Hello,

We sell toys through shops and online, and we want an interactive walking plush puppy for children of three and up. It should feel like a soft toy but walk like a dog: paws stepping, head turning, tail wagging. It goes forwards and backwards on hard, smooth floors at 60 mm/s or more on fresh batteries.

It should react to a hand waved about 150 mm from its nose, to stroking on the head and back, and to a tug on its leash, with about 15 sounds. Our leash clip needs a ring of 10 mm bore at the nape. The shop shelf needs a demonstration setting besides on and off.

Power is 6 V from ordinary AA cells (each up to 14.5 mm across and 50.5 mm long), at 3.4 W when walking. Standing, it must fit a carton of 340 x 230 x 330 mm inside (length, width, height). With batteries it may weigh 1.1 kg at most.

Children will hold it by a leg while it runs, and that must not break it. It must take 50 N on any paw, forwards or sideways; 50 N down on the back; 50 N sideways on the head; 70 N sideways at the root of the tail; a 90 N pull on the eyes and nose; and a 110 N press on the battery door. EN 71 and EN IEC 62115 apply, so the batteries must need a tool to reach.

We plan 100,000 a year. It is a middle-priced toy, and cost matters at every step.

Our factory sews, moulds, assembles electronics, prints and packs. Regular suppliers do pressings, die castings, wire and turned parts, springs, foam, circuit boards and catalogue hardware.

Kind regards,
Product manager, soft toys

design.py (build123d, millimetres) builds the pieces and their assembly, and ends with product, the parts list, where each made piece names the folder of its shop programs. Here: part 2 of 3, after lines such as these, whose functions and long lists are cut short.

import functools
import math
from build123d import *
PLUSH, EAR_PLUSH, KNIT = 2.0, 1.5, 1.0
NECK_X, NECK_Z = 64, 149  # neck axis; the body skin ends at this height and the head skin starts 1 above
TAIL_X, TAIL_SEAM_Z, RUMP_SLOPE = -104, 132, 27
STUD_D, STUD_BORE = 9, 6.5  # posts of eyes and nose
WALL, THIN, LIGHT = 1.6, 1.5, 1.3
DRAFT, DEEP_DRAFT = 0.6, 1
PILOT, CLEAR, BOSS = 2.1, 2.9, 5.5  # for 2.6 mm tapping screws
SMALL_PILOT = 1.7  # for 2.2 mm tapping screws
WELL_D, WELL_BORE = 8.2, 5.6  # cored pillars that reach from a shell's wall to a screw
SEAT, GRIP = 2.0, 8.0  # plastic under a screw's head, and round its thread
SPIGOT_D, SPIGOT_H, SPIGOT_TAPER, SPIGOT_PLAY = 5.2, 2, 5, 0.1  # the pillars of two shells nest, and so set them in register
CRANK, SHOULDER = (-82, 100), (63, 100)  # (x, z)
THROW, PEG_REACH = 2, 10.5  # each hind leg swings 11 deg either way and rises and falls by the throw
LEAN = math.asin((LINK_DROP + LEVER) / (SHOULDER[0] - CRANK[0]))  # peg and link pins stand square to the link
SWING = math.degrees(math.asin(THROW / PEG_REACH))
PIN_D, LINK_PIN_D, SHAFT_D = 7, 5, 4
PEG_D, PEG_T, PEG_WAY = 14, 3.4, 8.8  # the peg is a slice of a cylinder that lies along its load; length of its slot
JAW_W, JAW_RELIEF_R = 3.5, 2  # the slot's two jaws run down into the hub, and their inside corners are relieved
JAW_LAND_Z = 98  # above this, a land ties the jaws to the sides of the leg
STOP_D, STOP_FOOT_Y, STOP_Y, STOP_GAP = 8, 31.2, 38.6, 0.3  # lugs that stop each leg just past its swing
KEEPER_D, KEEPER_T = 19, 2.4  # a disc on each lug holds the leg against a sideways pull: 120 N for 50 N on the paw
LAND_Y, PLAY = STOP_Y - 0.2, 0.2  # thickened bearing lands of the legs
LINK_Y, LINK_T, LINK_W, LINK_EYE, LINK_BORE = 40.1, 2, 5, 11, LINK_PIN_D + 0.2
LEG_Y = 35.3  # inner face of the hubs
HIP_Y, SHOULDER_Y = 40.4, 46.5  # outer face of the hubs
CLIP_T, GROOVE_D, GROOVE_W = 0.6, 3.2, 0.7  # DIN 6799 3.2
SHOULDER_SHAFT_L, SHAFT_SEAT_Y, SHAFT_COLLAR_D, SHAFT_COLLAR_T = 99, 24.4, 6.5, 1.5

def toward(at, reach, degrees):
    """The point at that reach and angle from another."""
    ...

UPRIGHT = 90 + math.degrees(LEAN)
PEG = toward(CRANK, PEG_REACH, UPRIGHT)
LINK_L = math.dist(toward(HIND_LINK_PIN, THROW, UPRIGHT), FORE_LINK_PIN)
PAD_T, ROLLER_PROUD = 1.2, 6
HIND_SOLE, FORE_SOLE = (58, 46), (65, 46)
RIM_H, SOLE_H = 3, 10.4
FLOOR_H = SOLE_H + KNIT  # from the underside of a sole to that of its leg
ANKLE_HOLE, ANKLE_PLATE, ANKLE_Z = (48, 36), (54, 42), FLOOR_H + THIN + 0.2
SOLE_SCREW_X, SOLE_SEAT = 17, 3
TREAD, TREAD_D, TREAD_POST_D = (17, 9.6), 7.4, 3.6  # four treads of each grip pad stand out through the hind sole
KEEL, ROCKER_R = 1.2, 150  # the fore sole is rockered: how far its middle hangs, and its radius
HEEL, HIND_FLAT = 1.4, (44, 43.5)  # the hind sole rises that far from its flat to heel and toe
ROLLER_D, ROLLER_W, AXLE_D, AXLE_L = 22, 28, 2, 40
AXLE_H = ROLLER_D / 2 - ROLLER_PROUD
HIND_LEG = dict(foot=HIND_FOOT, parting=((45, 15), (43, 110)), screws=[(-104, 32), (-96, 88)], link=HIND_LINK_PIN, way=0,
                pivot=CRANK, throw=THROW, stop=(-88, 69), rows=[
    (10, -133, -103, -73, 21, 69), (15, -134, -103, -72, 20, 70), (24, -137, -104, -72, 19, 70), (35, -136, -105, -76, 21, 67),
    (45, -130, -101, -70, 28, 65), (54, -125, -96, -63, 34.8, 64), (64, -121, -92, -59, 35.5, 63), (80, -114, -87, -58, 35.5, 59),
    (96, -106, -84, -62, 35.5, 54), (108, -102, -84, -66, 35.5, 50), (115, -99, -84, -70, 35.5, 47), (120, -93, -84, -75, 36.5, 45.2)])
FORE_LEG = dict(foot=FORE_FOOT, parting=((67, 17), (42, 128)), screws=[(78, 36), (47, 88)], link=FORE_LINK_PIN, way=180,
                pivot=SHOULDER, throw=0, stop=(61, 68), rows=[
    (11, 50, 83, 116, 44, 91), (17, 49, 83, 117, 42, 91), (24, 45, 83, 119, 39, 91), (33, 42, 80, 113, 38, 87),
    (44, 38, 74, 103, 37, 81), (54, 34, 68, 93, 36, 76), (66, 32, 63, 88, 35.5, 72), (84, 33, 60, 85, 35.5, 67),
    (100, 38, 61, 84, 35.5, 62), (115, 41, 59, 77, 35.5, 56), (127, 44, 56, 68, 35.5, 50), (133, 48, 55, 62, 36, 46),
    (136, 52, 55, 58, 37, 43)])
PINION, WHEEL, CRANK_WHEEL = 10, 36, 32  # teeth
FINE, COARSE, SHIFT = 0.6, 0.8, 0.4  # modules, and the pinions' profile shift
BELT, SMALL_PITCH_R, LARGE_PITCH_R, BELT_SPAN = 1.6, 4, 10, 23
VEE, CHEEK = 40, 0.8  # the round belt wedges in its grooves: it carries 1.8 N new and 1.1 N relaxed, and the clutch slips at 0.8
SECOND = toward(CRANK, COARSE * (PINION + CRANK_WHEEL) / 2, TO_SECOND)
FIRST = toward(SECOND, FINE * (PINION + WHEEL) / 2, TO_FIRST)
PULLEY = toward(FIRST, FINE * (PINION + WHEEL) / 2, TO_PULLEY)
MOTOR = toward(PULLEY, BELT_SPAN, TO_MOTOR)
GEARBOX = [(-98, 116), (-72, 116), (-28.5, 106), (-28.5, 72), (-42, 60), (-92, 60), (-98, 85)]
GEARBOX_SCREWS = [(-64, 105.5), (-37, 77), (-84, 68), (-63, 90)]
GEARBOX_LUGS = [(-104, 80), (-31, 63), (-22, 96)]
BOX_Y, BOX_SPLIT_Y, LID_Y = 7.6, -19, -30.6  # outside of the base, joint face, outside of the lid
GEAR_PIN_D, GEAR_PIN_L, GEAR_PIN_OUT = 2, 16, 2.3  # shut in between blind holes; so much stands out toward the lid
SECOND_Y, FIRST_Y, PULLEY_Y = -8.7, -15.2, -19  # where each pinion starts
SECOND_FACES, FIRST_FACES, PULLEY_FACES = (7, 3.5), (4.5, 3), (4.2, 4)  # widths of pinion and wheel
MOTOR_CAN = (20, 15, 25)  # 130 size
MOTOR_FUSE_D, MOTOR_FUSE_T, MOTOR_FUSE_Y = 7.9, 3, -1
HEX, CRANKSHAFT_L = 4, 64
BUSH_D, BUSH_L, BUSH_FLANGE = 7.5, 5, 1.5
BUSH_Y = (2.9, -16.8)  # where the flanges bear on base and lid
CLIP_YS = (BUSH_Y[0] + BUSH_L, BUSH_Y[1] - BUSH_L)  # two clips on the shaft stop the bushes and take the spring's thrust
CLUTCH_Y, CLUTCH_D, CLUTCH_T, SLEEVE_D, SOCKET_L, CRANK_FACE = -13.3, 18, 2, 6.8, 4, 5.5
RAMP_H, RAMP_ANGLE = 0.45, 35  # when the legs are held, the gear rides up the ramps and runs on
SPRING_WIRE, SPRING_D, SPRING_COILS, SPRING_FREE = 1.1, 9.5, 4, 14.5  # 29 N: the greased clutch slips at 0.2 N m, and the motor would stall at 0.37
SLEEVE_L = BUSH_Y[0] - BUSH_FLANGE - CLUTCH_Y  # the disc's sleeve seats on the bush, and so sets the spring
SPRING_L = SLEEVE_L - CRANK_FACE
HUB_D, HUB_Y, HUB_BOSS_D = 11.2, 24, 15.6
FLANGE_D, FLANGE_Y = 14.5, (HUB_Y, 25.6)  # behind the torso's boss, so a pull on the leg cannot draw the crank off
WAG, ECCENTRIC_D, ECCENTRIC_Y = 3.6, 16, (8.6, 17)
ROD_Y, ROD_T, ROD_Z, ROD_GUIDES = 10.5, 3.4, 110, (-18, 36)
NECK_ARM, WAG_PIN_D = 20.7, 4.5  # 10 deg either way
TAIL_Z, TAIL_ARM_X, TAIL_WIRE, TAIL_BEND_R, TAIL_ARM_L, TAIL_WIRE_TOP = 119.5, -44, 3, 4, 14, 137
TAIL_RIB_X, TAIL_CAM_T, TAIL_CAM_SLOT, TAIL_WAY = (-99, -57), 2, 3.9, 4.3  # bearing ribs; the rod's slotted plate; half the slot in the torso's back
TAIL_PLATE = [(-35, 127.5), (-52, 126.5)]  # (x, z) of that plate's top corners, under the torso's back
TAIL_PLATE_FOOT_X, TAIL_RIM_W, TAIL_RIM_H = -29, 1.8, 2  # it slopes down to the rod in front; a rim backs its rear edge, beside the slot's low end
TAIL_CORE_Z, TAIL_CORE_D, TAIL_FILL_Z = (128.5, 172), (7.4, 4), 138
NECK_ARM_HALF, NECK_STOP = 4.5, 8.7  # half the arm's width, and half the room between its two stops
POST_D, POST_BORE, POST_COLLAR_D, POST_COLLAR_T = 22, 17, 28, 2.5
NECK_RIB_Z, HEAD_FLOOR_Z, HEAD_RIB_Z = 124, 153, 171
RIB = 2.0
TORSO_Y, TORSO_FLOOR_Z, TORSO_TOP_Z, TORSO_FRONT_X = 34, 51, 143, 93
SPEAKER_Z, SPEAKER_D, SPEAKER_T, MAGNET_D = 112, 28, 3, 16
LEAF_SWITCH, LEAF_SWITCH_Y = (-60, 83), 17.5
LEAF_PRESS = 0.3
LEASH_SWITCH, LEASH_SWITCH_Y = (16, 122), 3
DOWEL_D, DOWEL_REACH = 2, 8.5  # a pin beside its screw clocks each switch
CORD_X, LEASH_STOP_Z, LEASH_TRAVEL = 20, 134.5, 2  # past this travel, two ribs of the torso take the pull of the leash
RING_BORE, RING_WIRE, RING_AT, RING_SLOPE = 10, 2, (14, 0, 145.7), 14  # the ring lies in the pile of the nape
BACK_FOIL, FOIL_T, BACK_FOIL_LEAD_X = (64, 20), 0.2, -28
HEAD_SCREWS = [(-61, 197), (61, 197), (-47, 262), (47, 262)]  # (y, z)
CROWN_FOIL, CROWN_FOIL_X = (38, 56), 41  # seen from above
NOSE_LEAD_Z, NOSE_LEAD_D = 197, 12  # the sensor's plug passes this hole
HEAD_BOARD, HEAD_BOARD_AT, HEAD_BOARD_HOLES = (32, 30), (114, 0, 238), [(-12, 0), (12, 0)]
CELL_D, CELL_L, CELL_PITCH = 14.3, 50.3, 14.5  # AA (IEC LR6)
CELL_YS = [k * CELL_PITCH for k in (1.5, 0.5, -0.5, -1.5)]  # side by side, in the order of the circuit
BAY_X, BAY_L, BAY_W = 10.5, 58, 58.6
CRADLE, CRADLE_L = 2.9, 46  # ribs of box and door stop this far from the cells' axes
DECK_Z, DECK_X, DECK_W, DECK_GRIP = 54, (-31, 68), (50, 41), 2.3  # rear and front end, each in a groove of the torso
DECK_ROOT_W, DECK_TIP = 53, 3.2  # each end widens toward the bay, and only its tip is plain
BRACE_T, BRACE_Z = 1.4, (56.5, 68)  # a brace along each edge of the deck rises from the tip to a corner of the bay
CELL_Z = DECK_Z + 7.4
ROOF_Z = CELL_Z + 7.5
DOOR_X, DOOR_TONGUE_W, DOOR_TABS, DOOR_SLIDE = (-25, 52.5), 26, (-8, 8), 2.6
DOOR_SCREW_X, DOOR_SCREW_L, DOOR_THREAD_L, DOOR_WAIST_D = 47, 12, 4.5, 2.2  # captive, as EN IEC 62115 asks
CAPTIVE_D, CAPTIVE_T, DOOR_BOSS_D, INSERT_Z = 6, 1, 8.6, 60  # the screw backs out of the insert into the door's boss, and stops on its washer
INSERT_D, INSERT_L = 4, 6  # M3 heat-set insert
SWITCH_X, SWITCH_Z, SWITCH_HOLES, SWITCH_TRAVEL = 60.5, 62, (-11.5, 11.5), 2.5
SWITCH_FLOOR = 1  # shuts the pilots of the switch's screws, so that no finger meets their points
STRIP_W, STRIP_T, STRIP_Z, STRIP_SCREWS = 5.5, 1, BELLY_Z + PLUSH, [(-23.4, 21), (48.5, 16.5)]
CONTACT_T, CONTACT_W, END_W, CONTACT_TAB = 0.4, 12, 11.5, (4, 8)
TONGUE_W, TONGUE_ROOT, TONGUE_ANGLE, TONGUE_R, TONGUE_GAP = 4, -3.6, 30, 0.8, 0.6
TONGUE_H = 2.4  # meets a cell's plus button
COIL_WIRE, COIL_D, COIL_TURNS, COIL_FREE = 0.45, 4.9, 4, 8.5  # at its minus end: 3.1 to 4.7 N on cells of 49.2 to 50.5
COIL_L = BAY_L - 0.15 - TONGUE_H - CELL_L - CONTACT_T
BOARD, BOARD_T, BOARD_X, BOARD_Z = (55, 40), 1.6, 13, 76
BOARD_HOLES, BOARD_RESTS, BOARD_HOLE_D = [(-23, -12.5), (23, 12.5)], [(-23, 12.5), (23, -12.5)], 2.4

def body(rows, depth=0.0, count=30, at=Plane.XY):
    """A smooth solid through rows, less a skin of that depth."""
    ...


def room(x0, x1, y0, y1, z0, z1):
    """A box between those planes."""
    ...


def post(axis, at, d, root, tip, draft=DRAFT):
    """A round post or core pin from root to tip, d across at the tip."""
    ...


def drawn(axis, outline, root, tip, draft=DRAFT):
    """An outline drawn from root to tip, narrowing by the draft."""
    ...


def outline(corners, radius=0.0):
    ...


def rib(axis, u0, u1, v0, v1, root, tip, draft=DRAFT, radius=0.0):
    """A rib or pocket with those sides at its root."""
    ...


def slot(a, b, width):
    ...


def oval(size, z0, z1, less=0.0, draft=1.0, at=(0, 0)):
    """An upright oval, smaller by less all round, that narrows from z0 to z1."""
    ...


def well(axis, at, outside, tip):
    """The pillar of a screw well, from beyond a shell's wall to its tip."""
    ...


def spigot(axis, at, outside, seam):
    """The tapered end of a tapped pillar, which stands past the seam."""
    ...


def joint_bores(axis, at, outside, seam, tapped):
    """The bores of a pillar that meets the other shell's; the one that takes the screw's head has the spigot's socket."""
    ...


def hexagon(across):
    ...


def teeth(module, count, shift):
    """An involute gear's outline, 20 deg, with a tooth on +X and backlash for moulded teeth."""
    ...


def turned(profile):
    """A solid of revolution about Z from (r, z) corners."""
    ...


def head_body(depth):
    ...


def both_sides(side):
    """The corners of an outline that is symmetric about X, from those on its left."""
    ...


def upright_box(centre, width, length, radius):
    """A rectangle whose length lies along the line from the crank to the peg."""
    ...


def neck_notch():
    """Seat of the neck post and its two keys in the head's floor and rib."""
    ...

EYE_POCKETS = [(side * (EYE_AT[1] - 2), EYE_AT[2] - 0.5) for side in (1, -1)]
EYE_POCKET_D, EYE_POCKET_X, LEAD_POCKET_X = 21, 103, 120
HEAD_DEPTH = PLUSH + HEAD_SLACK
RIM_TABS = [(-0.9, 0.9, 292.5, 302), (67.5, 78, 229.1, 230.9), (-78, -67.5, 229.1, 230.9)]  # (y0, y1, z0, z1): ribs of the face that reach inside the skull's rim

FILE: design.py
def head_shell(side):
    """The face (side 1) or the skull (side -1), parted on the neck axis."""
    out, (board_x, _, board_z) = NECK_X + 75 * side, HEAD_BOARD_AT
    rests = [(y, board_z + z) for y, z in HEAD_BOARD_HOLES]
    with BuildPart() as hollow:
        add(head_body(HEAD_DEPTH + LIGHT) & rib("x", -90, 90, HEAD_FLOOR_Z + RIB, 310, NECK_X - side, out))
        add([well("x", at, out, NECK_X - 2 * side) for at in HEAD_SCREWS], mode=Mode.SUBTRACT)
        add(rib("x", -25, 25, HEAD_RIB_Z - 0.4, HEAD_RIB_Z + RIB + 0.6, out - 13 * side, NECK_X - 2 * side), mode=Mode.SUBTRACT)
        if side > 0:
            add([*(post("x", at, EYE_POCKET_D + 2 * LIGHT, out, EYE_POCKET_X - LIGHT) for at in EYE_POCKETS),
                 post("x", (0, NOSE_LEAD_Z), NOSE_LEAD_D + 2 * THIN, out, LEAD_POCKET_X), *(post("x", at, 4.6, out, board_x) for at in rests),
                 *(rib("x", *tab, NECK_X + 32, NECK_X - 2) for tab in RIM_TABS)], mode=Mode.SUBTRACT)
    with BuildPart() as shell:
        add(head_body(HEAD_DEPTH) & rib("x", -91, 91, HEAD_FLOOR_Z, 311, NECK_X, out))
        add(hollow.part, mode=Mode.SUBTRACT)
        if side > 0:
            add([spigot("x", at, out, NECK_X) for at in HEAD_SCREWS])
            add([rib("x", *tab, NECK_X + 32, NECK_X - 2.5) & room(NECK_X - 3, NECK_X, -90, 90, 200, 310) & head_body(HEAD_DEPTH + LIGHT + SPIGOT_PLAY) for tab in RIM_TABS])
        add([neck_notch(), *(bore for at in HEAD_SCREWS for bore in joint_bores("x", at, out, NECK_X, side > 0))], mode=Mode.SUBTRACT)
        if side > 0:
            add([*(post("x", at, EYE_POCKET_D, out, EYE_POCKET_X) for at in EYE_POCKETS), post("x", (0, NOSE_LEAD_Z), NOSE_LEAD_D, out, LEAD_POCKET_X - 1),
                 *(post("x", at, SMALL_PILOT, board_x, board_x + 7) for at in rests)], mode=Mode.SUBTRACT)
    return shell.part


def make_face_shell():
    return head_shell(1)


def make_skull_shell():
    return head_shell(-1)


def collar_disc(d, z0, z1):
    """A disc on an upright shaft that is moulded lying: its faces lean in from the plane x = 0."""
    blades = [rib("x", -d, d, z0, z1, 0, way * d) for way in (1, -1)]
    return (blades[0] + blades[1]) & post("z", (0, 0), d, z0 - 1, z1 + 1, 0)


def wag_arm(reach, start, top, half):
    """An arm to the left under that height, and the pin that hangs from it into the wag rod's fork."""
    return [*(rib("x", start, reach + 2.5, top - 3, top, 0, way * half, 1) for way in (1, -1)), post("z", (0, reach), WAG_PIN_D, top - 2, top - 10, 0)]


POST_Z = (NECK_RIB_Z - 3, HEAD_RIB_Z + RIB + POST_COLLAR_T)


def post_bore():
    return post("z", (0, 0), POST_BORE, POST_Z[1] + 30, POST_Z[0])


def make_neck_post():
    with BuildPart() as neck:
        add(post("z", (0, 0), POST_D, *POST_Z, 0))
        add([collar_disc(POST_COLLAR_D, z, z + POST_COLLAR_T) for z in (TORSO_TOP_Z + 0.05, HEAD_FLOOR_Z - POST_COLLAR_T, HEAD_RIB_Z + RIB)])
        add([collar_disc(POST_COLLAR_D, POST_Z[0], NECK_RIB_Z), *wag_arm(NECK_ARM, POST_D / 2 - 1.5, NECK_RIB_Z, NECK_ARM_HALF)])
        add(room(-1.5, 1.5, -POST_COLLAR_D / 2 + 0.2, POST_COLLAR_D / 2 - 0.2, HEAD_FLOOR_Z - 1, HEAD_RIB_Z + RIB + 1))
        add(post_bore(), mode=Mode.SUBTRACT)
    return neck.part


# ---------------------------------------------------------------- tail
TAIL_PATH = [(TAIL_X, 0, TAIL_WIRE_TOP), (TAIL_X, 0, TAIL_Z), (TAIL_ARM_X, 0, TAIL_Z), (TAIL_ARM_X, TAIL_ARM_L, TAIL_Z)]


def make_tail_lever():
    """A wire crank: upright in the tail, shaft along the spine, and arm."""
    with BuildPart() as lever:
        with BuildLine():
            FilletPolyline(*TAIL_PATH, radius=TAIL_BEND_R)
        with BuildSketch(Plane(TAIL_PATH[0])):
            Circle(TAIL_WIRE / 2)
        sweep()
    return lever.part


def tail_finger():
    (low, top), (root, tip) = TAIL_CORE_Z, TAIL_CORE_D
    return turned([(0, low), (root / 2, low), (tip / 2, top - 1), (tip / 2 - 1, top), (0, top)])


def make_tail_core():
    """Soft, so that a pulled or squashed tail bends over and nothing snaps."""
    with BuildPart() as core:
        add(tail_finger())
        add([post("z", (0, 0), TAIL_WIRE - 0.08, TAIL_CORE_Z[0], TAIL_WIRE_TOP, 0),
             post("z", (0, 0), TAIL_WIRE - 0.2, TAIL_CORE_Z[0], TAIL_CORE_Z[0] + 0.5, 40)], mode=Mode.SUBTRACT)
    return core.part


# ---------------------------------------------------------------- legs
def parting_y(leg, z):
    (y0, z0), (y1, z1) = leg["parting"]
    return y0 + (y1 - y0) * (z - z0) / (z1 - z0)


def parting(leg, shift=0.0):
    """The plane between the halves of a left leg; its normal points outward."""
    return Plane((0, parting_y(leg, 0) + shift, 0), (1, 0, 0), (0, 1, parting_y(leg, 0) - parting_y(leg, 1)))


def leg_body(leg, side, depth):
    """The outer (side 1) or inner half of a left leg, less a skin of that depth; the floor has draft."""
    rows = []
    for z, rear, widest, front, inner, outer in leg["rows"]:
        mid = parting_y(leg, z)
        half = outer - mid if side > 0 else mid - inner
        full = min(2.1 + z / 100, 3) if side < 0 else 2.2
        rows.append((z, rear, widest, front, mid - half, mid, mid + half, full, full))
    _, y, z = leg["foot"]
    floor = z + FLOOR_H + THIN * bool(depth) - 0.5
    above = rib("y", -160, 140, floor, rows[-1][0] + 0.5 - depth if depth else 150, y - 48 * side, y + 50 * side)
    return (body(rows, depth, 24) & above).split(parting(leg, -side * bool(depth)), Keep.TOP if side > 0 else Keep.BOTTOM)


def stop_path(leg, more=0.0):
    """The path of the torso's lug as the leg sees it, with that much round it."""
    (x, z), (u, v), wider = leg["pivot"], leg["stop"], leg["throw"] + 0.7
    reach, angle = math.hypot(u - x, v - z), math.degrees(math.atan2(v - z, u - x))
    a, b = (Vector(toward(toward((x, z), -way * leg["throw"], UPRIGHT + 90), reach, angle + way * SWING)) for way in (-1, 1))
    short = (b - a).normalized() * (wider - STOP_GAP - 0.1)
    return slot(tuple(a + short)[:2], tuple(b - short)[:2], STOP_D + 2 * (wider + more))


def leg_openings(leg, side):
    """The ankle's notch in a half's rim, and on the inner half the way of the side link."""
    x, y, z = leg["foot"]
    out = [oval(ANKLE_HOLE, z + FLOOR_H - 1, z + FLOOR_H + THIN + 0.5, 0, 0, (x, y))]
    if side < 0:
        way = math.degrees(LEAN) + leg["way"]
        fan = [toward(leg["link"], reach, way + turn) for reach, turn in ((8, -45), (34, -22), (34, 22), (8, 45))]
        out += [drawn("y", outline(fan), LINK_Y + 8, LINK_Y - 0.4)]
    return out


def leg_half(leg, side, hub=(), bores=()):
    """The inner half carries the loads: one land joins its hub, its link pin and the window that the keeper runs on."""
    out = 100 if side > 0 else 10
    tips = [(at, parting_y(leg, at[1])) for at in leg["screws"]]
    with BuildPart() as hollow:
        add(leg_body(leg, side, LIGHT if side > 0 else THIN))
        add([well("y", at, out, y - 3 * side) for at, y in tips], mode=Mode.SUBTRACT)
    with BuildPart() as half:
        add(leg_body(leg, side, 0))
        add(hollow.part, mode=Mode.SUBTRACT)
        add(leg_openings(leg, side), mode=Mode.SUBTRACT)
        if side < 0:
            with BuildSketch() as land:
                add([stop_path(leg, 4), slot(leg["pivot"], leg["link"], 12), slot(leg["pivot"], leg["stop"], 10)])
            add(drawn("y", land.sketch, LEG_Y, LAND_Y, 0))
            add([*hub, post("y", leg["link"], 8, LEG_Y + 1, LINK_Y - 0.1), post("y", leg["link"], LINK_PIN_D, LEG_Y + 2, LINK_Y + LINK_T + PLAY),
                 *(spigot("y", at, out, y) for at, y in tips)])
            add([*bores, drawn("y", stop_path(leg), TORSO_Y, STOP_Y), post("y", leg["link"], PILOT, LINK_Y + 3, LEG_Y - 1)], mode=Mode.SUBTRACT)
        add([bore for at, y in tips for bore in joint_bores("y", at, out, y, side < 0)], mode=Mode.SUBTRACT)
    return half.part


@functools.cache
def make_left_hind_inner_shell():
    """Hangs on the crank pin; its slot rides over the torso's peg."""
    upright, corner = Pos(*CRANK) * Rot(0, 0, UPRIGHT), 0.5
    half, low, high = (PEG_D + 0.3) / 2, PEG_REACH - PEG_WAY / 2, PEG_REACH + PEG_WAY / 2
    frame = upright * outline(both_sides([(0, PIN_D / 2), (low - 2, half + JAW_W), (high + 2, half + JAW_W)]), 3)
    with BuildSketch() as way:
        add(upright_box(PEG, 2 * half, PEG_WAY, corner))
        with Locations(upright), Locations([(low + corner, side * (half - JAW_RELIEF_R)) for side in (1, -1)]):
            Circle(JAW_RELIEF_R)
    land = leg_body(HIND_LEG, -1, THIN / 2) & rib("y", -160, 0, JAW_LAND_Z, 150, LEG_Y, LAND_Y)
    hub = [drawn("y", frame, LEG_Y, HIP_Y), post("y", CRANK, PIN_D + 6, LEG_Y, HIP_Y), land]
    return leg_half(HIND_LEG, -1, hub, [post("y", CRANK, PIN_D + 0.3, LEG_Y - 1, HIP_Y + 1, 0), drawn("y", way.sketch, LEG_Y - 1, HIP_Y + 1, 0)])


@functools.cache
def make_left_hind_outer_shell():
    return leg_half(HIND_LEG, 1)


@functools.cache
def make_left_fore_inner_shell():
    """Four gussets brace its hub, and its wall is cut back to the land where the keeper's rim passes."""
    x, z = SHOULDER
    gusset = drawn("z", outline([(-11, LEG_Y + 1), (11, LEG_Y + 1), (11, LAND_Y), (4, SHOULDER_Y - 1), (-4, SHOULDER_Y - 1), (-11, LAND_Y)]), -1, 1, 0)
    gusset &= rib("y", -12, 12, -0.7, 0.7, LEG_Y, SHOULDER_Y)
    hub = [post("y", SHOULDER, 8.5, LEG_Y, SHOULDER_Y), *(Pos(x, 0, z) * Rot(0, turn, 0) * gusset for turn in (0, 90))]
    relief = drawn("y", stop_path(FORE_LEG, (KEEPER_D - STOP_D) / 2 + PLAY), STOP_Y + KEEPER_T, LAND_Y)
    return leg_half(FORE_LEG, -1, hub, [post("y", SHOULDER, SHAFT_D + 0.2, LEG_Y - 1, SHOULDER_Y + 1, 0), relief])


@functools.cache
def make_left_fore_outer_shell():
    return leg_half(FORE_LEG, 1)


def make_right_hind_inner_shell():
    return mirror(make_left_hind_inner_shell(), Plane.XZ)


def make_right_hind_outer_shell():
    return mirror(make_left_hind_outer_shell(), Plane.XZ)


def make_right_fore_inner_shell():
    return mirror(make_left_fore_inner_shell(), Plane.XZ)


def make_right_fore_outer_shell():
    return mirror(make_left_fore_outer_shell(), Plane.XZ)


def make_keeper():
    with BuildPart() as keeper:
        add(post("z", (0, 0), KEEPER_D, 0, KEEPER_T))
        chamfer(keeper.faces().sort_by(Axis.Z)[-1].edges(), 0.5)
        Hole(CLEAR / 2)
    return keeper.part


def make_side_link():
    with BuildPart() as link:
        with BuildSketch() as blank:
            with Locations((LINK_L / 2, 0)):
                Rectangle(LINK_L, LINK_W)
            with Locations((0, 0), (LINK_L, 0)):
                Circle(LINK_EYE / 2)
                Circle(LINK_BORE / 2, mode=Mode.SUBTRACT)
        extrude(amount=LINK_T)
    return link.part


def make_shoulder_shaft():
    """Pressed into the left shell up to its collar."""
    r, end, groove = SHAFT_D / 2, SHOULDER_SHAFT_L / 2, SHOULDER_Y + 0.15
    side = [(r, groove), (GROOVE_D / 2, groove), (GROOVE_D / 2, groove + GROOVE_W), (r, groove + GROOVE_W), (r, end - 0.4), (r - 0.4, end), (0, end)]
    with BuildPart() as shaft:
        add(turned([*((u, -z) for u, z in reversed(side)), *side]))
        add(post("z", (0, 0), SHAFT_COLLAR_D, -SHAFT_SEAT_Y, SHAFT_COLLAR_T - SHAFT_SEAT_Y, 0))
    return shaft.part


# ---------------------------------------------------------------- feet
SOLE_SCREWS = [(-SOLE_SCREW_X, 0), (SOLE_SCREW_X, 0)]
TREADS = [(u * TREAD[0], v * TREAD[1]) for u in (-1, 1) for v in (-1, 1)]


def dish(bottom, z0, top, z1):
    """A shallow cone between two ovals."""
    return Solid.make_loft([Wire(Edge.make_ellipse(size[0] / 2, size[1] / 2, Plane.XY.offset(z))) for size, z in ((bottom, z0), (top, z1))], ruled=True)


def rocker(above):
    """All that lies so far or more above the fore sole's underside."""
    return post("y", (0, ROCKER_R - KEEL), 2 * (ROCKER_R - above), -FORE_SOLE[1], FORE_SOLE[1], 0)


def sole(outside, inside):
    """A cup with two screw wells."""
    with BuildPart() as hollow:
        add(inside)
        add([post("z", at, WELL_D, -KEEL, SOLE_SEAT + WALL) for at in SOLE_SCREWS], mode=Mode.SUBTRACT)
    with BuildPart() as cup:
        add(outside)
        add(hollow.part, mode=Mode.SUBTRACT)
        add([*(post("z", at, WELL_BORE, -KEEL, SOLE_SEAT) for at in SOLE_SCREWS), *(post("z", at, CLEAR, 0, SOLE_H, 0) for at in SOLE_SCREWS)], mode=Mode.SUBTRACT)
    return cup.part


def make_hind_sole():
    outside = [oval(HIND_SOLE, RIM_H, HEEL, 0, 0), dish(HIND_FLAT, 0, HIND_SOLE, HEEL), oval(HIND_SOLE, RIM_H, SOLE_H, KNIT)]
    with BuildPart() as hind:
        add(sole(outside, oval(HIND_SOLE, SOLE_H, WALL, KNIT + THIN)))
        add([post("z", at, TREAD_D + 0.1, 0, WALL, 0) for at in TREADS], mode=Mode.SUBTRACT)
    return hind.part


def make_fore_sole():
    """It stays over 1.5 clear of the floor at the ends of the swing."""
    half, long = ROLLER_W / 2 + 0.3, ROLLER_D / 2 - 0.5
    outside = [(oval(FORE_SOLE, -KEEL - 1, SOLE_H, 0, 0) & rocker(0)) - rocker(WALL), oval(FORE_SOLE, -KEEL, SOLE_H, KNIT) & rocker(WALL / 2)]
    with BuildPart() as fore:
        add(sole(outside, oval(FORE_SOLE, SOLE_H, -KEEL, KNIT + THIN) & rocker(WALL)))
        add([rib("z", -5, 5, y, y + 2, WALL / 2 - KEEL, AXLE_H + 0.6) for y in (half + 0.05, -half - 2.05)])
        add([room(-long, long, -half, half, -KEEL - 1, RIM_H), post("y", (0, AXLE_H), AXLE_D, -half - 3, half + 3, 0),
             room(-AXLE_D / 2, AXLE_D / 2, -half - 3, half + 3, AXLE_H, SOLE_H)], mode=Mode.SUBTRACT)
    return fore.part


def make_ankle_plate():
    """Lies on the leg's floor and takes the sole's screws; its fingers hold the roller's axle down."""
    level, half = ANKLE_Z, ROLLER_W / 2 + 0.6
    with BuildPart() as plate:
        add(oval(ANKLE_PLATE, level, level + WALL, 0, 0))
        add(oval(ANKLE_HOLE, level, level - THIN, 0.1, 0))
        add(oval(ANKLE_HOLE, level + WALL, level + WALL - THIN, WALL), mode=Mode.SUBTRACT)
        add([*(post("z", at, BOSS, level, SOLE_SEAT + WALL) for at in SOLE_SCREWS),
             *(rib("z", -3, 3, y, y + 1.8, level, AXLE_H + AXLE_D / 2) for y in (half, -half - 1.8))])
        add([room(0.5 - ROLLER_D / 2, ROLLER_D / 2 - 0.5, -half, half, level - THIN, level + WALL),
             *(post("z", at, PILOT - 0.1, level + WALL, SOLE_SEAT + WALL) for at in SOLE_SCREWS)], mode=Mode.SUBTRACT)
    return plate.part


def make_grip_pad():
    """A web that is shut inside the sole; only its treads come out, and their posts bear on the ankle plate."""
    x, y = TREAD
    with BuildPart() as pad:
        with BuildSketch(Plane.XY.offset(WALL)):
            with Locations((0, y), (0, -y)):
                SlotCenterToCenter(2 * x, TREAD_D + 1.6)
            Rectangle(12, 2 * y)
        extrude(amount=PAD_T)
        add([*(post("z", at, TREAD_D - 0.1, WALL, -PAD_T) for at in TREADS), *(post("z", at, TREAD_POST_D, WALL, ANKLE_Z - THIN) for at in TREADS)])
        chamfer(pad.edges().group_by(Axis.Z)[0], 0.5)
    return pad.part


def make_roller():
    """Tyre and hub on a middle web."""
    r, half, bore = ROLLER_D / 2, ROLLER_W / 2, AXLE_D / 2 + 0.08
    side = [(r - 0.15, half - 0.8), (r - 0.8, half), (r - 1.6, half), (r - 1.8, 0.9), (2.7, 0.9), (2.5, half), (bore + 0.15, half)]
    with BuildPart() as roller:
        add(turned([(r, 0), *side, (bore, 0), *((u, -z) for u, z in reversed(side))]))
    return roller.part


# ---------------------------------------------------------------- gearbox
GEAR_PINS = [(SECOND, SECOND_Y, sum(SECOND_FACES)), (FIRST, FIRST_Y, sum(FIRST_FACES)), (PULLEY, PULLEY_Y, sum(PULLEY_FACES))]
GEAR_PIN_SEATS = [(at, y - width - GEAR_PIN_OUT + GEAR_PIN_L) for at, y, width in GEAR_PINS]  # floors of the holes in the base


def can_outline(more):
    """Section of the 130 motor, with that much round it."""
    with BuildSketch() as shape:
        Circle(MOTOR_CAN[0] / 2 + more)
        Rectangle(MOTOR_CAN[0] + 10, MOTOR_CAN[1] + 2 * more, mode=Mode.INTERSECT)
    return shape.sketch


def gearbox_half(outside, tapped):
    way = math.copysign(1, outside - BOX_SPLIT_Y)
    with BuildSketch() as inner:
        add(outline(GEARBOX, 7))
        offset(amount=-THIN)
    with BuildPart() as half:
        add(drawn("y", outline(GEARBOX, 7), *((outside, BOX_SPLIT_Y) if tapped else (BOX_SPLIT_Y, outside))))
        add(drawn("y", inner.sketch, BOX_SPLIT_Y, outside - way * THIN), mode=Mode.SUBTRACT)
        add([well("y", at, outside - way, BOX_SPLIT_Y) for at in GEARBOX_SCREWS])
        if tapped:
            add([spigot("y", at, outside, BOX_SPLIT_Y) for at in GEARBOX_SCREWS])
        add([bore for at in GEARBOX_SCREWS for bore in joint_bores("y", at, outside, BOX_SPLIT_Y, tapped)], mode=Mode.SUBTRACT)
        add(post("y", CRANK, BUSH_D + 3, outside - way, BUSH_Y[not tapped] + 0.1 * way))
        add(post("y", CRANK, BUSH_D + 0.3, outside, BUSH_Y[not tapped]), mode=Mode.SUBTRACT)
    return half.part


def make_gearbox_base():
    floor, mouth, seat = BOX_Y - THIN, BOX_SPLIT_Y + 5, Pos(MOTOR[0], 0, MOTOR[1])
    with BuildPart() as base:
        add(gearbox_half(BOX_Y, True))
        add(seat * drawn("y", can_outline(2), floor + 1, mouth, DEEP_DRAFT))
        add(seat * drawn("y", can_outline(0.23), mouth, floor), mode=Mode.SUBTRACT)
        add(seat * rib("y", -MOTOR_FUSE_D / 2 - 0.5, MOTOR_FUSE_D / 2 + 0.5, -MOTOR_CAN[1] / 2 - 4, 0, mouth, floor), mode=Mode.SUBTRACT)
        add([post("y", at, 5, floor + 1, y + 0.15, DEEP_DRAFT) for at, y, _ in GEAR_PINS])
        for at, way in zip(GEARBOX_LUGS, (0, 135, 180)):
            add(drawn("y", slot(at, toward(at, 6.5, way), 8.6), BOX_Y, floor, 0))
        add([*(post("y", at, GEAR_PIN_D - 0.02, y, y - GEAR_PIN_L, 0) for at, y in GEAR_PIN_SEATS), *(post("y", at, 2.6, BOX_Y, y + THIN, DEEP_DRAFT) for at, y in GEAR_PIN_SEATS),
             *(post("y", at, CLEAR, floor, BOX_Y, 0) for at in GEARBOX_LUGS),
             seat * drawn("y", slot((-3, 0), (3, 0), 10.2), floor, BOX_Y, 0),
             seat * drawn("y", slot((-2, -9), (2, -9), 3), floor, BOX_Y, 0)], mode=Mode.SUBTRACT)
    return base.part


def make_gearbox_lid():
    floor = LID_Y + THIN
    with BuildPart() as lid:
        add(gearbox_half(LID_Y, False))
        add([post("y", at, 4.2, floor - 1, y - width - 0.15) for at, y, width in GEAR_PINS])
        add([post("y", toward(MOTOR, 8.2, way), 3, floor - 1, BOX_SPLIT_Y) for way in (10, 160)])
        add(post("y", CRANK, HUB_BOSS_D + 1 + 2 * THIN, floor - 1, -HUB_Y + 3) - post("y", CRANK, BUSH_D + 1, LID_Y, 0, 0))
        add([post("y", CRANK, HUB_BOSS_D + 1, LID_Y, -HUB_Y + 1.5), *(post("y", at, GEAR_PIN_D + 0.05, y, y - GEAR_PIN_L - 0.1) for at, y in GEAR_PIN_SEATS),
             *(post("y", at, 2, LID_Y, y - GEAR_PIN_L - THIN) for at, y in GEAR_PIN_SEATS[:2])], mode=Mode.SUBTRACT)
    return lid.part


def sheave(pitch_r, z, width):
    """A pulley from z up; the belt lies on the flanks of its V, clear of the bed."""
    lean = math.radians(VEE / 2)
    apex, mid, bed = pitch_r - BELT / 2 / math.sin(lean), z + width / 2, pitch_r - BELT / 2 - 0.3
    rim, half = apex + (width / 2 - CHEEK) / math.tan(lean), (bed - apex) * math.tan(lean)
    return turned([(0, z), (rim, z), (rim, z + CHEEK), (bed, mid - half), (bed, mid + half), (rim, z + width - CHEEK), (rim, z + width), (0, z + width)])

def cluster(module, faces, wheel):
    """A pinion from z = 0, then a wheel with a recessed web, running on a steel pin."""
    top = sum(faces)
    with BuildPart() as gear:
        extrude(teeth(module, PINION, SHIFT), faces[0], dir=(0, 0, 1))
        add(wheel)
        add([turned([(2.8, top), (3, top - 1.2), (7.8, top - 1.2), (8, top)]), post("z", (0, 0), GEAR_PIN_D + 0.12, 0, top, 0)], mode=Mode.SUBTRACT)
    return gear.part


def make_pulley_gear():
    return cluster(FINE, PULLEY_FACES, sheave(LARGE_PITCH_R, *PULLEY_FACES))


def make_first_gear():
    return cluster(FINE, FIRST_FACES, drawn("z", teeth(FINE, WHEEL, -SHIFT), FIRST_FACES[0], sum(FIRST_FACES), 0))


def make_second_gear():
    return cluster(COARSE, SECOND_FACES, drawn("z", teeth(FINE, WHEEL, -SHIFT), SECOND_FACES[0], sum(SECOND_FACES), 0))


def make_motor_pulley():
    with BuildPart() as pulley:
        add(sheave(SMALL_PITCH_R, -PULLEY_FACES[1] / 2, PULLEY_FACES[1]))
        Hole(0.97)
    return pulley.part


def clutch_ramps(start, end):
    """Twelve radial ridges on the plane z = 0."""
    top = 1.1 - RAMP_H / math.tan(math.radians(RAMP_ANGLE))
    ridge = drawn("x", outline([(-1.1, 0), (1.1, 0), (top, RAMP_H), (-top, RAMP_H)]), start, end, 0)
    return [Rot(0, 0, 30 * k) * ridge for k in range(12)]


def make_crank_gear():
    """Turns and slides on the clutch disc's sleeve, and drives only through the ramps."""
    with BuildPart() as gear:
        extrude(teeth(COARSE, CRANK_WHEEL, -SHIFT), CRANK_FACE, dir=(0, 0, 1))
        add(post("z", (0, 0), 19.4, CRANK_FACE, 2.8), mode=Mode.SUBTRACT)
        add(post("z", (0, 0), 10.6, 2, CRANK_FACE))
        add([post("z", (0, 0), SLEEVE_D + 0.4, 0, CRANK_FACE), *clutch_ramps(5.4, CLUTCH_D / 2)], mode=Mode.SUBTRACT)
    return gear.part


def make_clutch_disc():
    with BuildPart() as disc:
        Cylinder(CLUTCH_D / 2, CLUTCH_T, align=(Align.CENTER, Align.CENTER, Align.MAX))
        add([post("z", (0, 0), SLEEVE_D, 0, SLEEVE_L), *clutch_ramps(5.6, CLUTCH_D / 2 - 0.2)])
        add([hex_socket(SOCKET_L, -CLUTCH_T), post("z", (0, 0), 4.7, SLEEVE_L, SOCKET_L - 0.1)], mode=Mode.SUBTRACT)
    return disc.part


def coil(d, wire, length):
    """The room that a coil spring takes as fitted."""
    with BuildPart() as spring:
        with BuildSketch():
            Circle(d / 2)
            Circle(d / 2 - wire, mode=Mode.SUBTRACT)
        extrude(amount=length)
    return spring.part


def make_clutch_spring():
    return coil(SPRING_D, SPRING_WIRE, SPRING_L)


CLIP_GROOVES = [(CLIP_YS[0], CLIP_YS[0] + GROOVE_W), (CLIP_YS[1] - GROOVE_W, CLIP_YS[1])]
CRANKSHAFT_PROFILE = [(0, -CRANKSHAFT_L / 2), (1.6, -CRANKSHAFT_L / 2), (2.32, 0.7 - CRANKSHAFT_L / 2), (2.32, CRANKSHAFT_L / 2 - 0.7), (1.6, CRANKSHAFT_L / 2), (0, CRANKSHAFT_L / 2)]


def make_crankshaft():
    """A hexagon with chamfered ends and two clip grooves."""
    with BuildPart() as shaft:
        extrude(hexagon(HEX), CRANKSHAFT_L / 2, both=True)
        add(turned(CRANKSHAFT_PROFILE), mode=Mode.INTERSECT)
        add([turned([(GROOVE_D / 2, a), (HEX, a), (HEX, b), (GROOVE_D / 2, b)]) for a, b in CLIP_GROOVES], mode=Mode.SUBTRACT)
    return shaft.part


def hex_socket(z0, z1):
    """A press fit on the crankshaft, 2% tight, with a lead-in at z0."""
    return drawn("z", hexagon(HEX - 0.08), z0, z1, 0) + drawn("z", hexagon(HEX + 0.5), z0, z0 + math.copysign(0.5, z1 - z0), 30)


def make_bush():
    with BuildPart() as bush:
        Cylinder(5.2, BUSH_FLANGE, align=(Align.CENTER, Align.CENTER, Align.MAX))
        add(post("z", (0, 0), BUSH_D, 0, BUSH_L))
        chamfer(bush.faces().sort_by(Axis.Z)[-1].edges(), 0.3)
        add([hex_socket(-BUSH_FLANGE, 2), hex_socket(BUSH_L, 2)], mode=Mode.SUBTRACT)
    return bush.part


def make_crank():
    """From the middle of the shaft outward along Z; the pin stands on +X."""
    with BuildPart() as crank:
        add([post("z", (0, 0), FLANGE_D, *FLANGE_Y, 0), post("z", (0, 0), HUB_D, FLANGE_Y[1], LEG_Y - 0.1)])
        add(post("z", (THROW, 0), PIN_D, LEG_Y - 0.1, HIP_Y + 0.2))
        chamfer(crank.faces().sort_by(Axis.Z)[-1].edges(), 0.3)
        add([hex_socket(HUB_Y, CRANKSHAFT_L / 2), post("z", (THROW, 0), PILOT, HIP_Y + 1, CRANKSHAFT_L / 2 + 1.4)], mode=Mode.SUBTRACT)
    return crank.part


def make_eccentric():
    """Drives the wag rod, and closes the leaf switch when the feet are level; the crank holds it by its sleeve."""
    width = ECCENTRIC_Y[1] - ECCENTRIC_Y[0]
    with BuildPart() as cam:
        add(post("z", (WAG, 0), ECCENTRIC_D - 0.15, 0, width))
        add(post("z", (0, 0), 7.4, width, HUB_Y - ECCENTRIC_Y[0]))
        add(post("z", (WAG, 0), ECCENTRIC_D - 3.6, 0, width - 2) - post("z", (0, 0), 7.6, width, -1), mode=Mode.SUBTRACT)
        add([Rot(0, 0, 90 - UPRIGHT) * hex_socket(0, width), post("z", (0, 0), 5, HUB_Y, width)], mode=Mode.SUBTRACT)
    return cam.part


def make_wag_rod():
    """A closed yoke round the eccentric, two guide slots, a slanted slot for the tail's arm and a fork for the neck's pin."""
    near, far, yoke, gap = ROD_Y - ROD_T / 2, ROD_Y + ROD_T / 2, ECCENTRIC_D / 2 + 0.1, WAG_PIN_D / 2 + 0.1
    rear, front, fork = CRANK[0] - yoke - 4, CRANK[0] + yoke + 4, gap + 2.9
    top, low, neck, wider, travel = ROD_Z + 5.5, ROD_Z - 5.5, NECK_RIB_Z - 3.6, ROD_GUIDES[1] - 10, yoke + WAG + 0.5
    cam = [(TAIL_ARM_X + way * (WAG + 0.5), TAIL_Z + way * (WAG + 0.5)) for way in (-1, 1)]
    edge, crest = TAIL_PLATE[-1]
    with BuildSketch() as side:
        add(outline([(rear, 84), (front, 84), (front, low), (wider, low), (wider + 2, low - 2), (NECK_X + fork, low - 2),
                     (NECK_X + fork, top + 2), (wider + 2, top + 2), (wider, top), (TAIL_PLATE_FOOT_X, top), *TAIL_PLATE, (edge, top),
                     (front, top), (front, top + 2), (rear, top + 2)]))
        with Locations(CRANK):
            RectangleRounded(2 * yoke, 2 * travel, 2, mode=Mode.SUBTRACT)
    with BuildPart() as rod:
        add(drawn("y", side.sketch, near, far, 0))
        add(drawn("y", slot(*cam, TAIL_CAM_SLOT + 2), near + TAIL_CAM_T, far, 0), mode=Mode.SUBTRACT)
        add([rib("y", edge, edge + TAIL_RIM_W, top - 2.5, crest, near, near - TAIL_RIM_H), rib("y", NECK_X - fork, NECK_X + fork, neck - 10, neck, near, NECK_ARM + 2.3)])
        add([drawn("y", slot(*cam, TAIL_CAM_SLOT), near, far, 0), rib("y", NECK_X - gap - 0.06, NECK_X + gap + 0.06, neck - 7, neck + 1, NECK_ARM + 3, near - 1),
             *(drawn("y", slot((g - WAG - 0.1, ROD_Z), (g + WAG + 0.1, ROD_Z), BOSS + 0.15), near, far, 0) for g in ROD_GUIDES)], mode=Mode.SUBTRACT)
    return rod.part


# ---------------------------------------------------------------- battery box, contacts, board
BRIDGE_L, CATCH = CELL_PITCH + END_W, 1.3
BRIDGE_OUTLINE = [(-CONTACT_W / 2, -END_W / 2), (CONTACT_W / 2, -END_W / 2), (CONTACT_W / 2, BRIDGE_L - END_W / 2), (-CONTACT_W / 2, BRIDGE_L - END_W / 2)]
END_SIDE = [(END_W / 2, -CONTACT_W / 2), (END_W / 2, CONTACT_W / 2), (CONTACT_TAB[0] / 2, CONTACT_W / 2), (CONTACT_TAB[0] / 2, CONTACT_W / 2 + CONTACT_TAB[1])]
END_OUTLINE = [*END_SIDE, *((-u, v) for u, v in reversed(END_SIDE))]
CONTACT_Z = (CELL_Z - CONTACT_W / 2, CELL_Z + CONTACT_W / 2)
# The bay's end walls: place, way inward, the cells that meet a bridge there, and the middles of the posts between the contacts
BAY_ENDS = [(BAY_X - BAY_L / 2, 1, CELL_YS[1:3], (-CELL_PITCH, CELL_PITCH)), (BAY_X + BAY_L / 2, -1, CELL_YS, (0,))]
BAY_OUTSIDE = (BAY_X - BAY_L / 2 - THIN - 0.3, BAY_X + BAY_L / 2 + THIN + 0.3)


def catch_windows():
    """Slots in the end walls, from the roof down to the catches that the bridge contacts click over."""
    return [rib("z", *sorted((wall - 2.3 * way, wall + (CATCH + 0.6) * way)), y - 2.5, y + 2.5, ROOF_Z + THIN + 1, CONTACT_Z[0] - 0.05) for wall, way, *_ in BAY_ENDS for y in CELL_YS]


def cell_rib(y, root, tip):
    """A rib that reaches in between two cells."""
    return rib("z", BAY_X - CRADLE_L / 2, BAY_X + CRADLE_L / 2, y - 0.6, y + 0.6, root, tip)


def deck_end(end, width, wall):
    """The deck from one of the bay's walls to its groove in the torso, and its two braces."""
    way = math.copysign(1, end - wall)
    root, neck, (low, high) = wall - way, end - way * DECK_TIP, BRACE_Z
    edge = [(root, DECK_ROOT_W / 2), (neck, width / 2)]
    slope = drawn("y", outline([(root, DECK_Z), (neck, DECK_Z), (neck, low), (root, high)]), -BAY_W, BAY_W, 0)
    foot = outline([*((x, way * (PLAY - y)) for x, y in edge), *((x, way * (PLAY + BRACE_T - y)) for x, y in reversed(edge))])
    brace = drawn("z", foot, DECK_Z + 1, high) & slope
    plate = outline(both_sides([(BAY_X, DECK_ROOT_W / 2), *edge, (end, width / 2)]), 1)
    return [drawn("z", plate, DECK_Z, DECK_Z + THIN, 0), brace, mirror(brace, Plane.XZ)]


def make_battery_box():
    """Four AA cells side by side, each within reach of a finger, with grooves for the contacts in its end walls."""
    (x0, x1), half, top, hang = BAY_OUTSIDE, BAY_W / 2, ROOF_Z + THIN, ROOF_Z + 0.5
    rests = [(BOARD_X + x, y) for x, y in BOARD_HOLES + BOARD_RESTS]
    strips = [(x, side * y) for x, y in STRIP_SCREWS for side in (1, -1)]
    pocket = [(DOOR_SCREW_X, 0), (DOOR_SCREW_X + DOOR_SLIDE, 0)]
    (low, high), gap = CONTACT_Z, (CELL_PITCH - END_W) / 2
    with BuildPart() as box:
        add([piece for end in zip(DECK_X, DECK_W, BAY_OUTSIDE) for piece in deck_end(*end)])
        add([rib("z", x0, x1, -half - THIN, half + THIN, DECK_Z, top, radius=1.5), drawn("z", slot(*pocket, DOOR_BOSS_D + 0.6 + 2 * THIN), DECK_Z, INSERT_Z + THIN)])
        add(rib("z", x0 + THIN + 0.1, x1 - THIN - 0.1, -half, half, DECK_Z, ROOF_Z), mode=Mode.SUBTRACT)
        add([cell_rib(y, hang, CELL_Z + CRADLE) for y in (-CELL_PITCH, 0, CELL_PITCH)])
        for wall, way, bridged, posts in BAY_ENDS:
            reach = lambda a, b: sorted((wall + a * way, wall + b * way))
            for start, lip, tip in ((-0.8, 0, DECK_Z + 1), (1.1, 1.3, DECK_Z + 3)):
                sides = [*((y - gap - lip, y + gap + lip) for y in posts), *(sorted((side * (2 * CELL_PITCH - gap - lip), side * (half + 0.9))) for side in (1, -1))]
                add([rib("z", *reach(start, 2.7), *ys, hang, tip) for ys in sides])
            add(room(*reach(-0.8, 1.5), -half, half, high + 0.05, hang))
            catch = outline([(wall - 0.5 * way, DECK_Z), (wall - 0.2 * way, DECK_Z), (wall + CATCH * way, low - 0.5), (wall + CATCH * way, low - 0.05), (wall - 0.5 * way, low - 0.05)])
            add([drawn("y", catch, y - 2, y + 2, 0) for y in bridged])
        add(catch_windows(), mode=Mode.SUBTRACT)
        add([*(post("z", at, 4.6, top - 1, BOARD_Z) for at in rests), post("z", pocket[0], 2 * INSERT_D, INSERT_Z + 1, INSERT_Z + GRIP),
             *(post("z", (SWITCH_X, y), 5, DECK_Z + 1, SWITCH_Z) for y in SWITCH_HOLES), *(post("z", at, 5, DECK_Z, STRIP_Z + STRIP_T) for at in strips),
             *(post("z", at, 5, DECK_Z, DECK_Z + 3.5) for at in strips)])
        add([*(post("z", at, SMALL_PILOT, BOARD_Z, ROOF_Z + 1.1) for at in rests), post("z", pocket[0], INSERT_D, INSERT_Z, INSERT_Z + GRIP, 0),
             drawn("z", slot(*pocket, DOOR_BOSS_D + 0.6), DECK_Z, INSERT_Z), *(post("z", at, SMALL_PILOT, STRIP_Z + STRIP_T, DECK_Z + 3.5) for at in strips),
             *(post("z", (SWITCH_X, y), SMALL_PILOT, SWITCH_Z, DECK_Z + SWITCH_FLOOR) for y in SWITCH_HOLES),
             room(SWITCH_X - 2.4, SWITCH_X + 2.4, -SWITCH_TRAVEL - 2.4, SWITCH_TRAVEL + 2.4, DECK_Z, DECK_Z + THIN),
             *(room(DOOR_X[0] - 0.1, DOOR_X[0] + 4.3, y - 3.2, y + 3.2, DECK_Z, DECK_Z + THIN) for y in DOOR_TABS)], mode=Mode.SUBTRACT)
    return box.part


def make_battery_door():
    """Two tabs hook over the deck; the captive screw holds the other end, through a boss that seats under the insert."""
    hook, screw, half = DECK_Z + THIN + 0.1, (DOOR_SCREW_X, 0), BAY_W / 2 + THIN
    with BuildSketch() as plate:
        add([outline(both_sides([(x, half) for x in BAY_OUTSIDE]), 2), outline(both_sides([(x, DOOR_TONGUE_W / 2) for x in DOOR_X]), 1.5)])
    with BuildPart() as door:
        add(drawn("z", plate.sketch, DECK_Z - THIN, DECK_Z, 0))
        for y in DOOR_TABS:
            add([room(DOOR_X[0], DOOR_X[0] + 1.5, y - 3, y + 3, DECK_Z - 1, hook + 1.3), room(DOOR_X[0] - 2.4, DOOR_X[0] + 1, y - 3, y + 3, hook, hook + 1.3)])
        add([*(cell_rib(y, DECK_Z - 1, CELL_Z - CRADLE) for y in (-CELL_PITCH, 0, CELL_PITCH)), post("z", screw, DOOR_BOSS_D, DECK_Z - 1, INSERT_Z)])
        add([post("z", screw, 3.3, DECK_Z - THIN, DECK_Z, 0), post("z", screw, CAPTIVE_D - 0.08, INSERT_Z, DECK_Z)], mode=Mode.SUBTRACT)
    return door.part


TONGUE_ARC = math.radians(TONGUE_ANGLE)
TONGUE_L = (TONGUE_H - CONTACT_T - TONGUE_R * (1 - math.cos(TONGUE_ARC))) / math.sin(TONGUE_ARC)  # straight part
TONGUE_BEND = TONGUE_ARC * (TONGUE_R + 0.43 * CONTACT_T)  # bend allowance
TONGUE_TIP = TONGUE_ROOT + TONGUE_BEND + TONGUE_L  # in the flat


def contact(corners, tongues):
    """A plate with tongues that rise toward +Y."""
    centre = (TONGUE_ROOT, CONTACT_T + TONGUE_R)
    mid, end = ([toward(centre, r, share * TONGUE_ANGLE - 90) for r in (TONGUE_R, TONGUE_R + CONTACT_T)] for share in (0.5, 1))
    with BuildSketch() as leaf:
        with BuildLine():
            ThreePointArc((TONGUE_ROOT, CONTACT_T), mid[0], end[0])
            Polyline(end[0], toward(end[0], TONGUE_L, TONGUE_ANGLE), toward(end[1], TONGUE_L, TONGUE_ANGLE), end[1])
            ThreePointArc(end[1], mid[1], (TONGUE_ROOT, 0))
            Line((TONGUE_ROOT, 0), (TONGUE_ROOT, CONTACT_T))
        make_face()
    half, wide = TONGUE_W / 2, TONGUE_W / 2 + TONGUE_GAP
    with BuildPart() as plate:
        add(drawn("z", outline(corners), 0, CONTACT_T, 0))
        for x in tongues:
            add(room(x - wide, x + wide, TONGUE_ROOT - 0.5, TONGUE_TIP + TONGUE_GAP, 0, CONTACT_T), mode=Mode.SUBTRACT)
            add([room(x - half, x + half, TONGUE_ROOT - 1, TONGUE_ROOT, 0, CONTACT_T), drawn("x", leaf.sketch, x - half, x + half, 0)])
    return plate.part


def make_bridge_contact():
    """A tongue for one cell's plus, and a flat for the next one's spring."""
    return contact(BRIDGE_OUTLINE, (0,))


def end_contact(tongues):
    """Its solder tab goes up through the roof of the box and is folded over it, so the plate cannot slide out."""
    half, r = CONTACT_TAB[0] / 2, TONGUE_R
    fold = ROOF_Z + THIN - CELL_Z - r
    rest = END_SIDE[-1][1] - fold - math.pi / 2 * (r + CONTACT_T / 2)
    with BuildSketch() as bend:
        with Locations((fold, CONTACT_T + r)):
            Circle(r + CONTACT_T)
            Circle(r, mode=Mode.SUBTRACT)
            Rectangle(2, 2, align=(Align.MIN, Align.MAX), mode=Mode.INTERSECT)
        with Locations((fold + r, CONTACT_T + r)):
            Rectangle(CONTACT_T, rest, align=Align.MIN)
    with BuildPart() as plate:
        add(contact([(u, min(v, fold)) for u, v in END_OUTLINE], tongues))
        add(drawn("x", bend.sketch, -half, half, 0))
    return plate.part


def make_plus_contact():
    return end_contact((0,))


def make_minus_contact():
    return end_contact(())


def make_cell_spring():
    return coil(COIL_D, COIL_WIRE, COIL_L)


def bare_board(size, holes):
    with BuildPart() as board:
        Box(*size, BOARD_T, align=(Align.CENTER, Align.CENTER, Align.MIN))
        with Locations(*holes):
            Hole(BOARD_HOLE_D / 2)
    return board.part


def make_main_board():
    return bare_board(BOARD, BOARD_HOLES)


def make_head_board():
    """Reads the crown foil, and joins it and the nose's sensor to the one lead down the neck."""
    return bare_board(HEAD_BOARD, HEAD_BOARD_HOLES)


# ---------------------------------------------------------------- bought parts
def make_motor():
    """130 can with its end cap and solder tags; the shaft points along +Z."""
    with BuildPart() as can:
        extrude(can_outline(0), -MOTOR_CAN[2])
        add([post("z", (0, 0), 6, 0, 1.6, 0), post("z", (0, 0), 10, -MOTOR_CAN[2], -MOTOR_CAN[2] - 2, 0),
             *(room(x - 0.2, x + 0.2, -1, 1, -MOTOR_CAN[2] - 4, -MOTOR_CAN[2]) for x in (-6.5, 6.5))])
        add(post("z", (0, 0), 2.04, -MOTOR_CAN[2], 1.6, 0), mode=Mode.SUBTRACT)
    return can.part


def make_motor_shaft():
    with BuildPart() as shaft:
        add(post("z", (0, 0), 2, -MOTOR_CAN[2], 9.5, 0))
    return shaft.part


def make_motor_fuse():
    with BuildPart() as fuse:
        Cylinder(MOTOR_FUSE_D / 2, MOTOR_FUSE_T, align=(Align.CENTER, Align.CENTER, Align.MAX))
    return fuse.part


def make_belt():
    """The large pulley is at the origin and the small one on +X."""
    wrap = math.degrees(math.acos((LARGE_PITCH_R - SMALL_PITCH_R) / BELT_SPAN))
    large, small = ([toward(at, r, a) for a in (wrap, mid, -wrap)] for at, r, mid in (((0, 0), LARGE_PITCH_R, 180), ((BELT_SPAN, 0), SMALL_PITCH_R, 0)))
    with BuildPart() as belt:
        with BuildLine() as path:
            ThreePointArc(*large)
            Line(large[2], small[2])
            ThreePointArc(*reversed(small))
            Line(small[0], large[0])
        with BuildSketch(Plane(path.line @ 0, z_dir=path.line % 0)):
            Circle(BELT / 2)
        sweep()
    return belt.part


def make_cell():
    r = CELL_D / 2
    with BuildPart() as cell:
        add(turned([(0, 0), (r - 0.4, 0), (r, 0.5), (r, CELL_L - 1.7), (r - 0.4, CELL_L - 1.2), (2.55, CELL_L - 1.2), (2.55, CELL_L), (0, CELL_L)]))
    return cell.part


def make_speaker():
    with BuildPart() as speaker:
        r, magnet = SPEAKER_D / 2, MAGNET_D / 2
        add(turned([(0, -1.5), (4, -1.8), (r - 1.5, -0.4), (r - 1.5, 0), (r, 0), (r, -SPEAKER_T), (magnet, -SPEAKER_T), (magnet, -SPEAKER_T - 2.5), (0, -SPEAKER_T - 2.5)]))
    return speaker.part


def make_slide_switch():
    with BuildPart() as switch:
        add([room(-4, 4, -14, 14, 0, 0.6), room(-4, 4, -8, 8, 0, 7), *(room(-1, 1, y - 0.2, y + 0.2, 7, 10) for y in (-4.5, 0, 4.5))])
        add([room(-2.05, 2.05, -SWITCH_TRAVEL - 2, SWITCH_TRAVEL + 2, 0, 1), room(-3.05, 3.05, -SWITCH_TRAVEL - 4, SWITCH_TRAVEL + 4, 0.95, 4.05),
             *(post("z", (0, y), 2.4, 0, 1, 0) for y in SWITCH_HOLES)], mode=Mode.SUBTRACT)
    return switch.part


def make_switch_slider():
    with BuildPart() as slider:
        add([room(-2, 2, -2, 2, DECK_Z - 3 - SWITCH_Z, 1), room(-3, 3, -4, 4, 1, 4)])
    return slider.part


LEAF_TIP, LEAF_LEVEL = CRANK[0] - 3 - LEAF_SWITCH[0], CRANK[1] - WAG - ECCENTRIC_D / 2 - LEAF_SWITCH[1] + LEAF_PRESS


def make_switch_leaf():
    """The eccentric holds this long leaf closed, 0.3 past where the contacts meet."""
    with BuildPart() as leaf:
        add(room(LEAF_TIP, 14, -4, -1, LEAF_LEVEL - 0.25, LEAF_LEVEL + 0.05))
    return leaf.part


def make_leaf_switch():
    """Its origin is the screw hole on the mounting face."""
    with BuildPart() as switch:
        add([room(-5, 11, -4.5, 0, -4, 7), room(LEAF_TIP + 7, 14, -4, -1, LEAF_LEVEL - 2, LEAF_LEVEL - 1.7),
             post("z", (LEAF_TIP + 9, -2.5), 1.6, LEAF_LEVEL - 1.8, LEAF_LEVEL - 0.25, 0)])
        add([make_switch_leaf(), post("y", (0, 0), CLEAR, 0, -5, 0), post("y", (DOWEL_REACH, 0), DOWEL_D, 0, -5, 0)], mode=Mode.SUBTRACT)
    return switch.part


def make_leash_switch():
    """Its origin is the screw hole on the mounting face; the plunger leaves at the top."""
    with BuildPart() as switch:
        add(room(-11, 8, -6, 0, -4, 7.5))
        add([post("y", (0, 0), CLEAR, 0, -7, 0), post("y", (-DOWEL_REACH, 0), DOWEL_D, 0, -7, 0),
             post("z", (CORD_X - LEASH_SWITCH[0], -LEASH_SWITCH_Y), 3.1, 8, 1, 0)], mode=Mode.SUBTRACT)
    return switch.part


def make_leash_plunger():
    """The cord is tied into its head, whose top is at z = 0."""
    with BuildPart() as plunger:
        add([post("z", (0, 0), 7, 0, -3, 0), post("z", (0, 0), 3, -3, -9, 0)])
    return plunger.part


def make_leash_ring():
    with BuildPart() as ring:
        Torus((RING_BORE + RING_WIRE) / 2, RING_WIRE / 2)
    return ring.part


def make_gesture_sensor():
    with BuildPart() as sensor:
        Cylinder(STUD_BORE / 2 - 0.1, 10, align=(Align.CENTER, Align.CENTER, Align.MAX))
    return sensor.part


def make_touch_foil():
    """On the torso's back, right under the plush: a hand adds about 7 pF."""
    with BuildPart() as foil:
        Box(*BACK_FOIL, FOIL_T, align=(Align.CENTER, Align.CENTER, Align.MIN))
    return foil.part


def make_crown_foil():
    """Rubbed onto the inside of the crown, 3.7 under the outside of the plush: a hand adds about 6 pF."""
    with BuildPart() as foil:
        with BuildSketch(Plane.XY.offset(262)):
            with Locations((CROWN_FOIL_X, 0)):
                RectangleRounded(*CROWN_FOIL, 12)
        extrude(amount=40)
        add(head_body(HEAD_DEPTH + LIGHT), mode=Mode.INTERSECT)
        add(head_body(HEAD_DEPTH + LIGHT + FOIL_T), mode=Mode.SUBTRACT)
    return foil.part


def pan_screw(d, length, head, height, washer=0.0, point=0.8):
    """Pan head with a cross recess; it bears on z = 0, and its point is that many diameters long."""
    flange = [(washer / 2, 0), (washer / 2, 0.6), (head / 2, 0.6)] if washer else [(head / 2, 0)]
    with BuildPart() as screw:
        add(turned([(0, -length), ((1 - point) * d / 2, -length), (d / 2, point * d - length), (d / 2, 0), *flange, (head / 2, 0.58 * height), (0.33 * head, height), (0, height)]))
        add([Rot(0, 0, a) * room(-0.27 * head, 0.27 * head, -0.25, 0.25, 0.5 * height, height) for a in (0, 90)], mode=Mode.SUBTRACT)
    return screw.part


def make_screw():
    return pan_screw(2.6, 8, 4.9, 2.16)


def make_long_screw():
    return pan_screw(2.6, 12, 4.9, 2.16)


def make_small_screw():
    return pan_screw(2.2, 6.5, 4.2, 1.83)


def make_washer_head_screw():
    return pan_screw(2.6, 6, 4.9, 2.16, 8)


def make_door_screw():
    """Threaded at its tip only; its waist turns and slides in the captive washer."""
    waist = DOOR_THREAD_L - DOOR_SCREW_L
    with BuildPart() as screw:
        add(pan_screw(3, DOOR_SCREW_L, 5.6, 2.4, point=0.15))
        add(turned([(DOOR_WAIST_D / 2, 0), (2, 0), (2, waist), (DOOR_WAIST_D / 2, waist)]), mode=Mode.SUBTRACT)
    return screw.part


def make_captive_washer():
    with BuildPart() as washer:
        Cylinder(CAPTIVE_D / 2, CAPTIVE_T, align=(Align.CENTER, Align.CENTER, Align.MIN))
        Hole(1.5)
    return washer.part
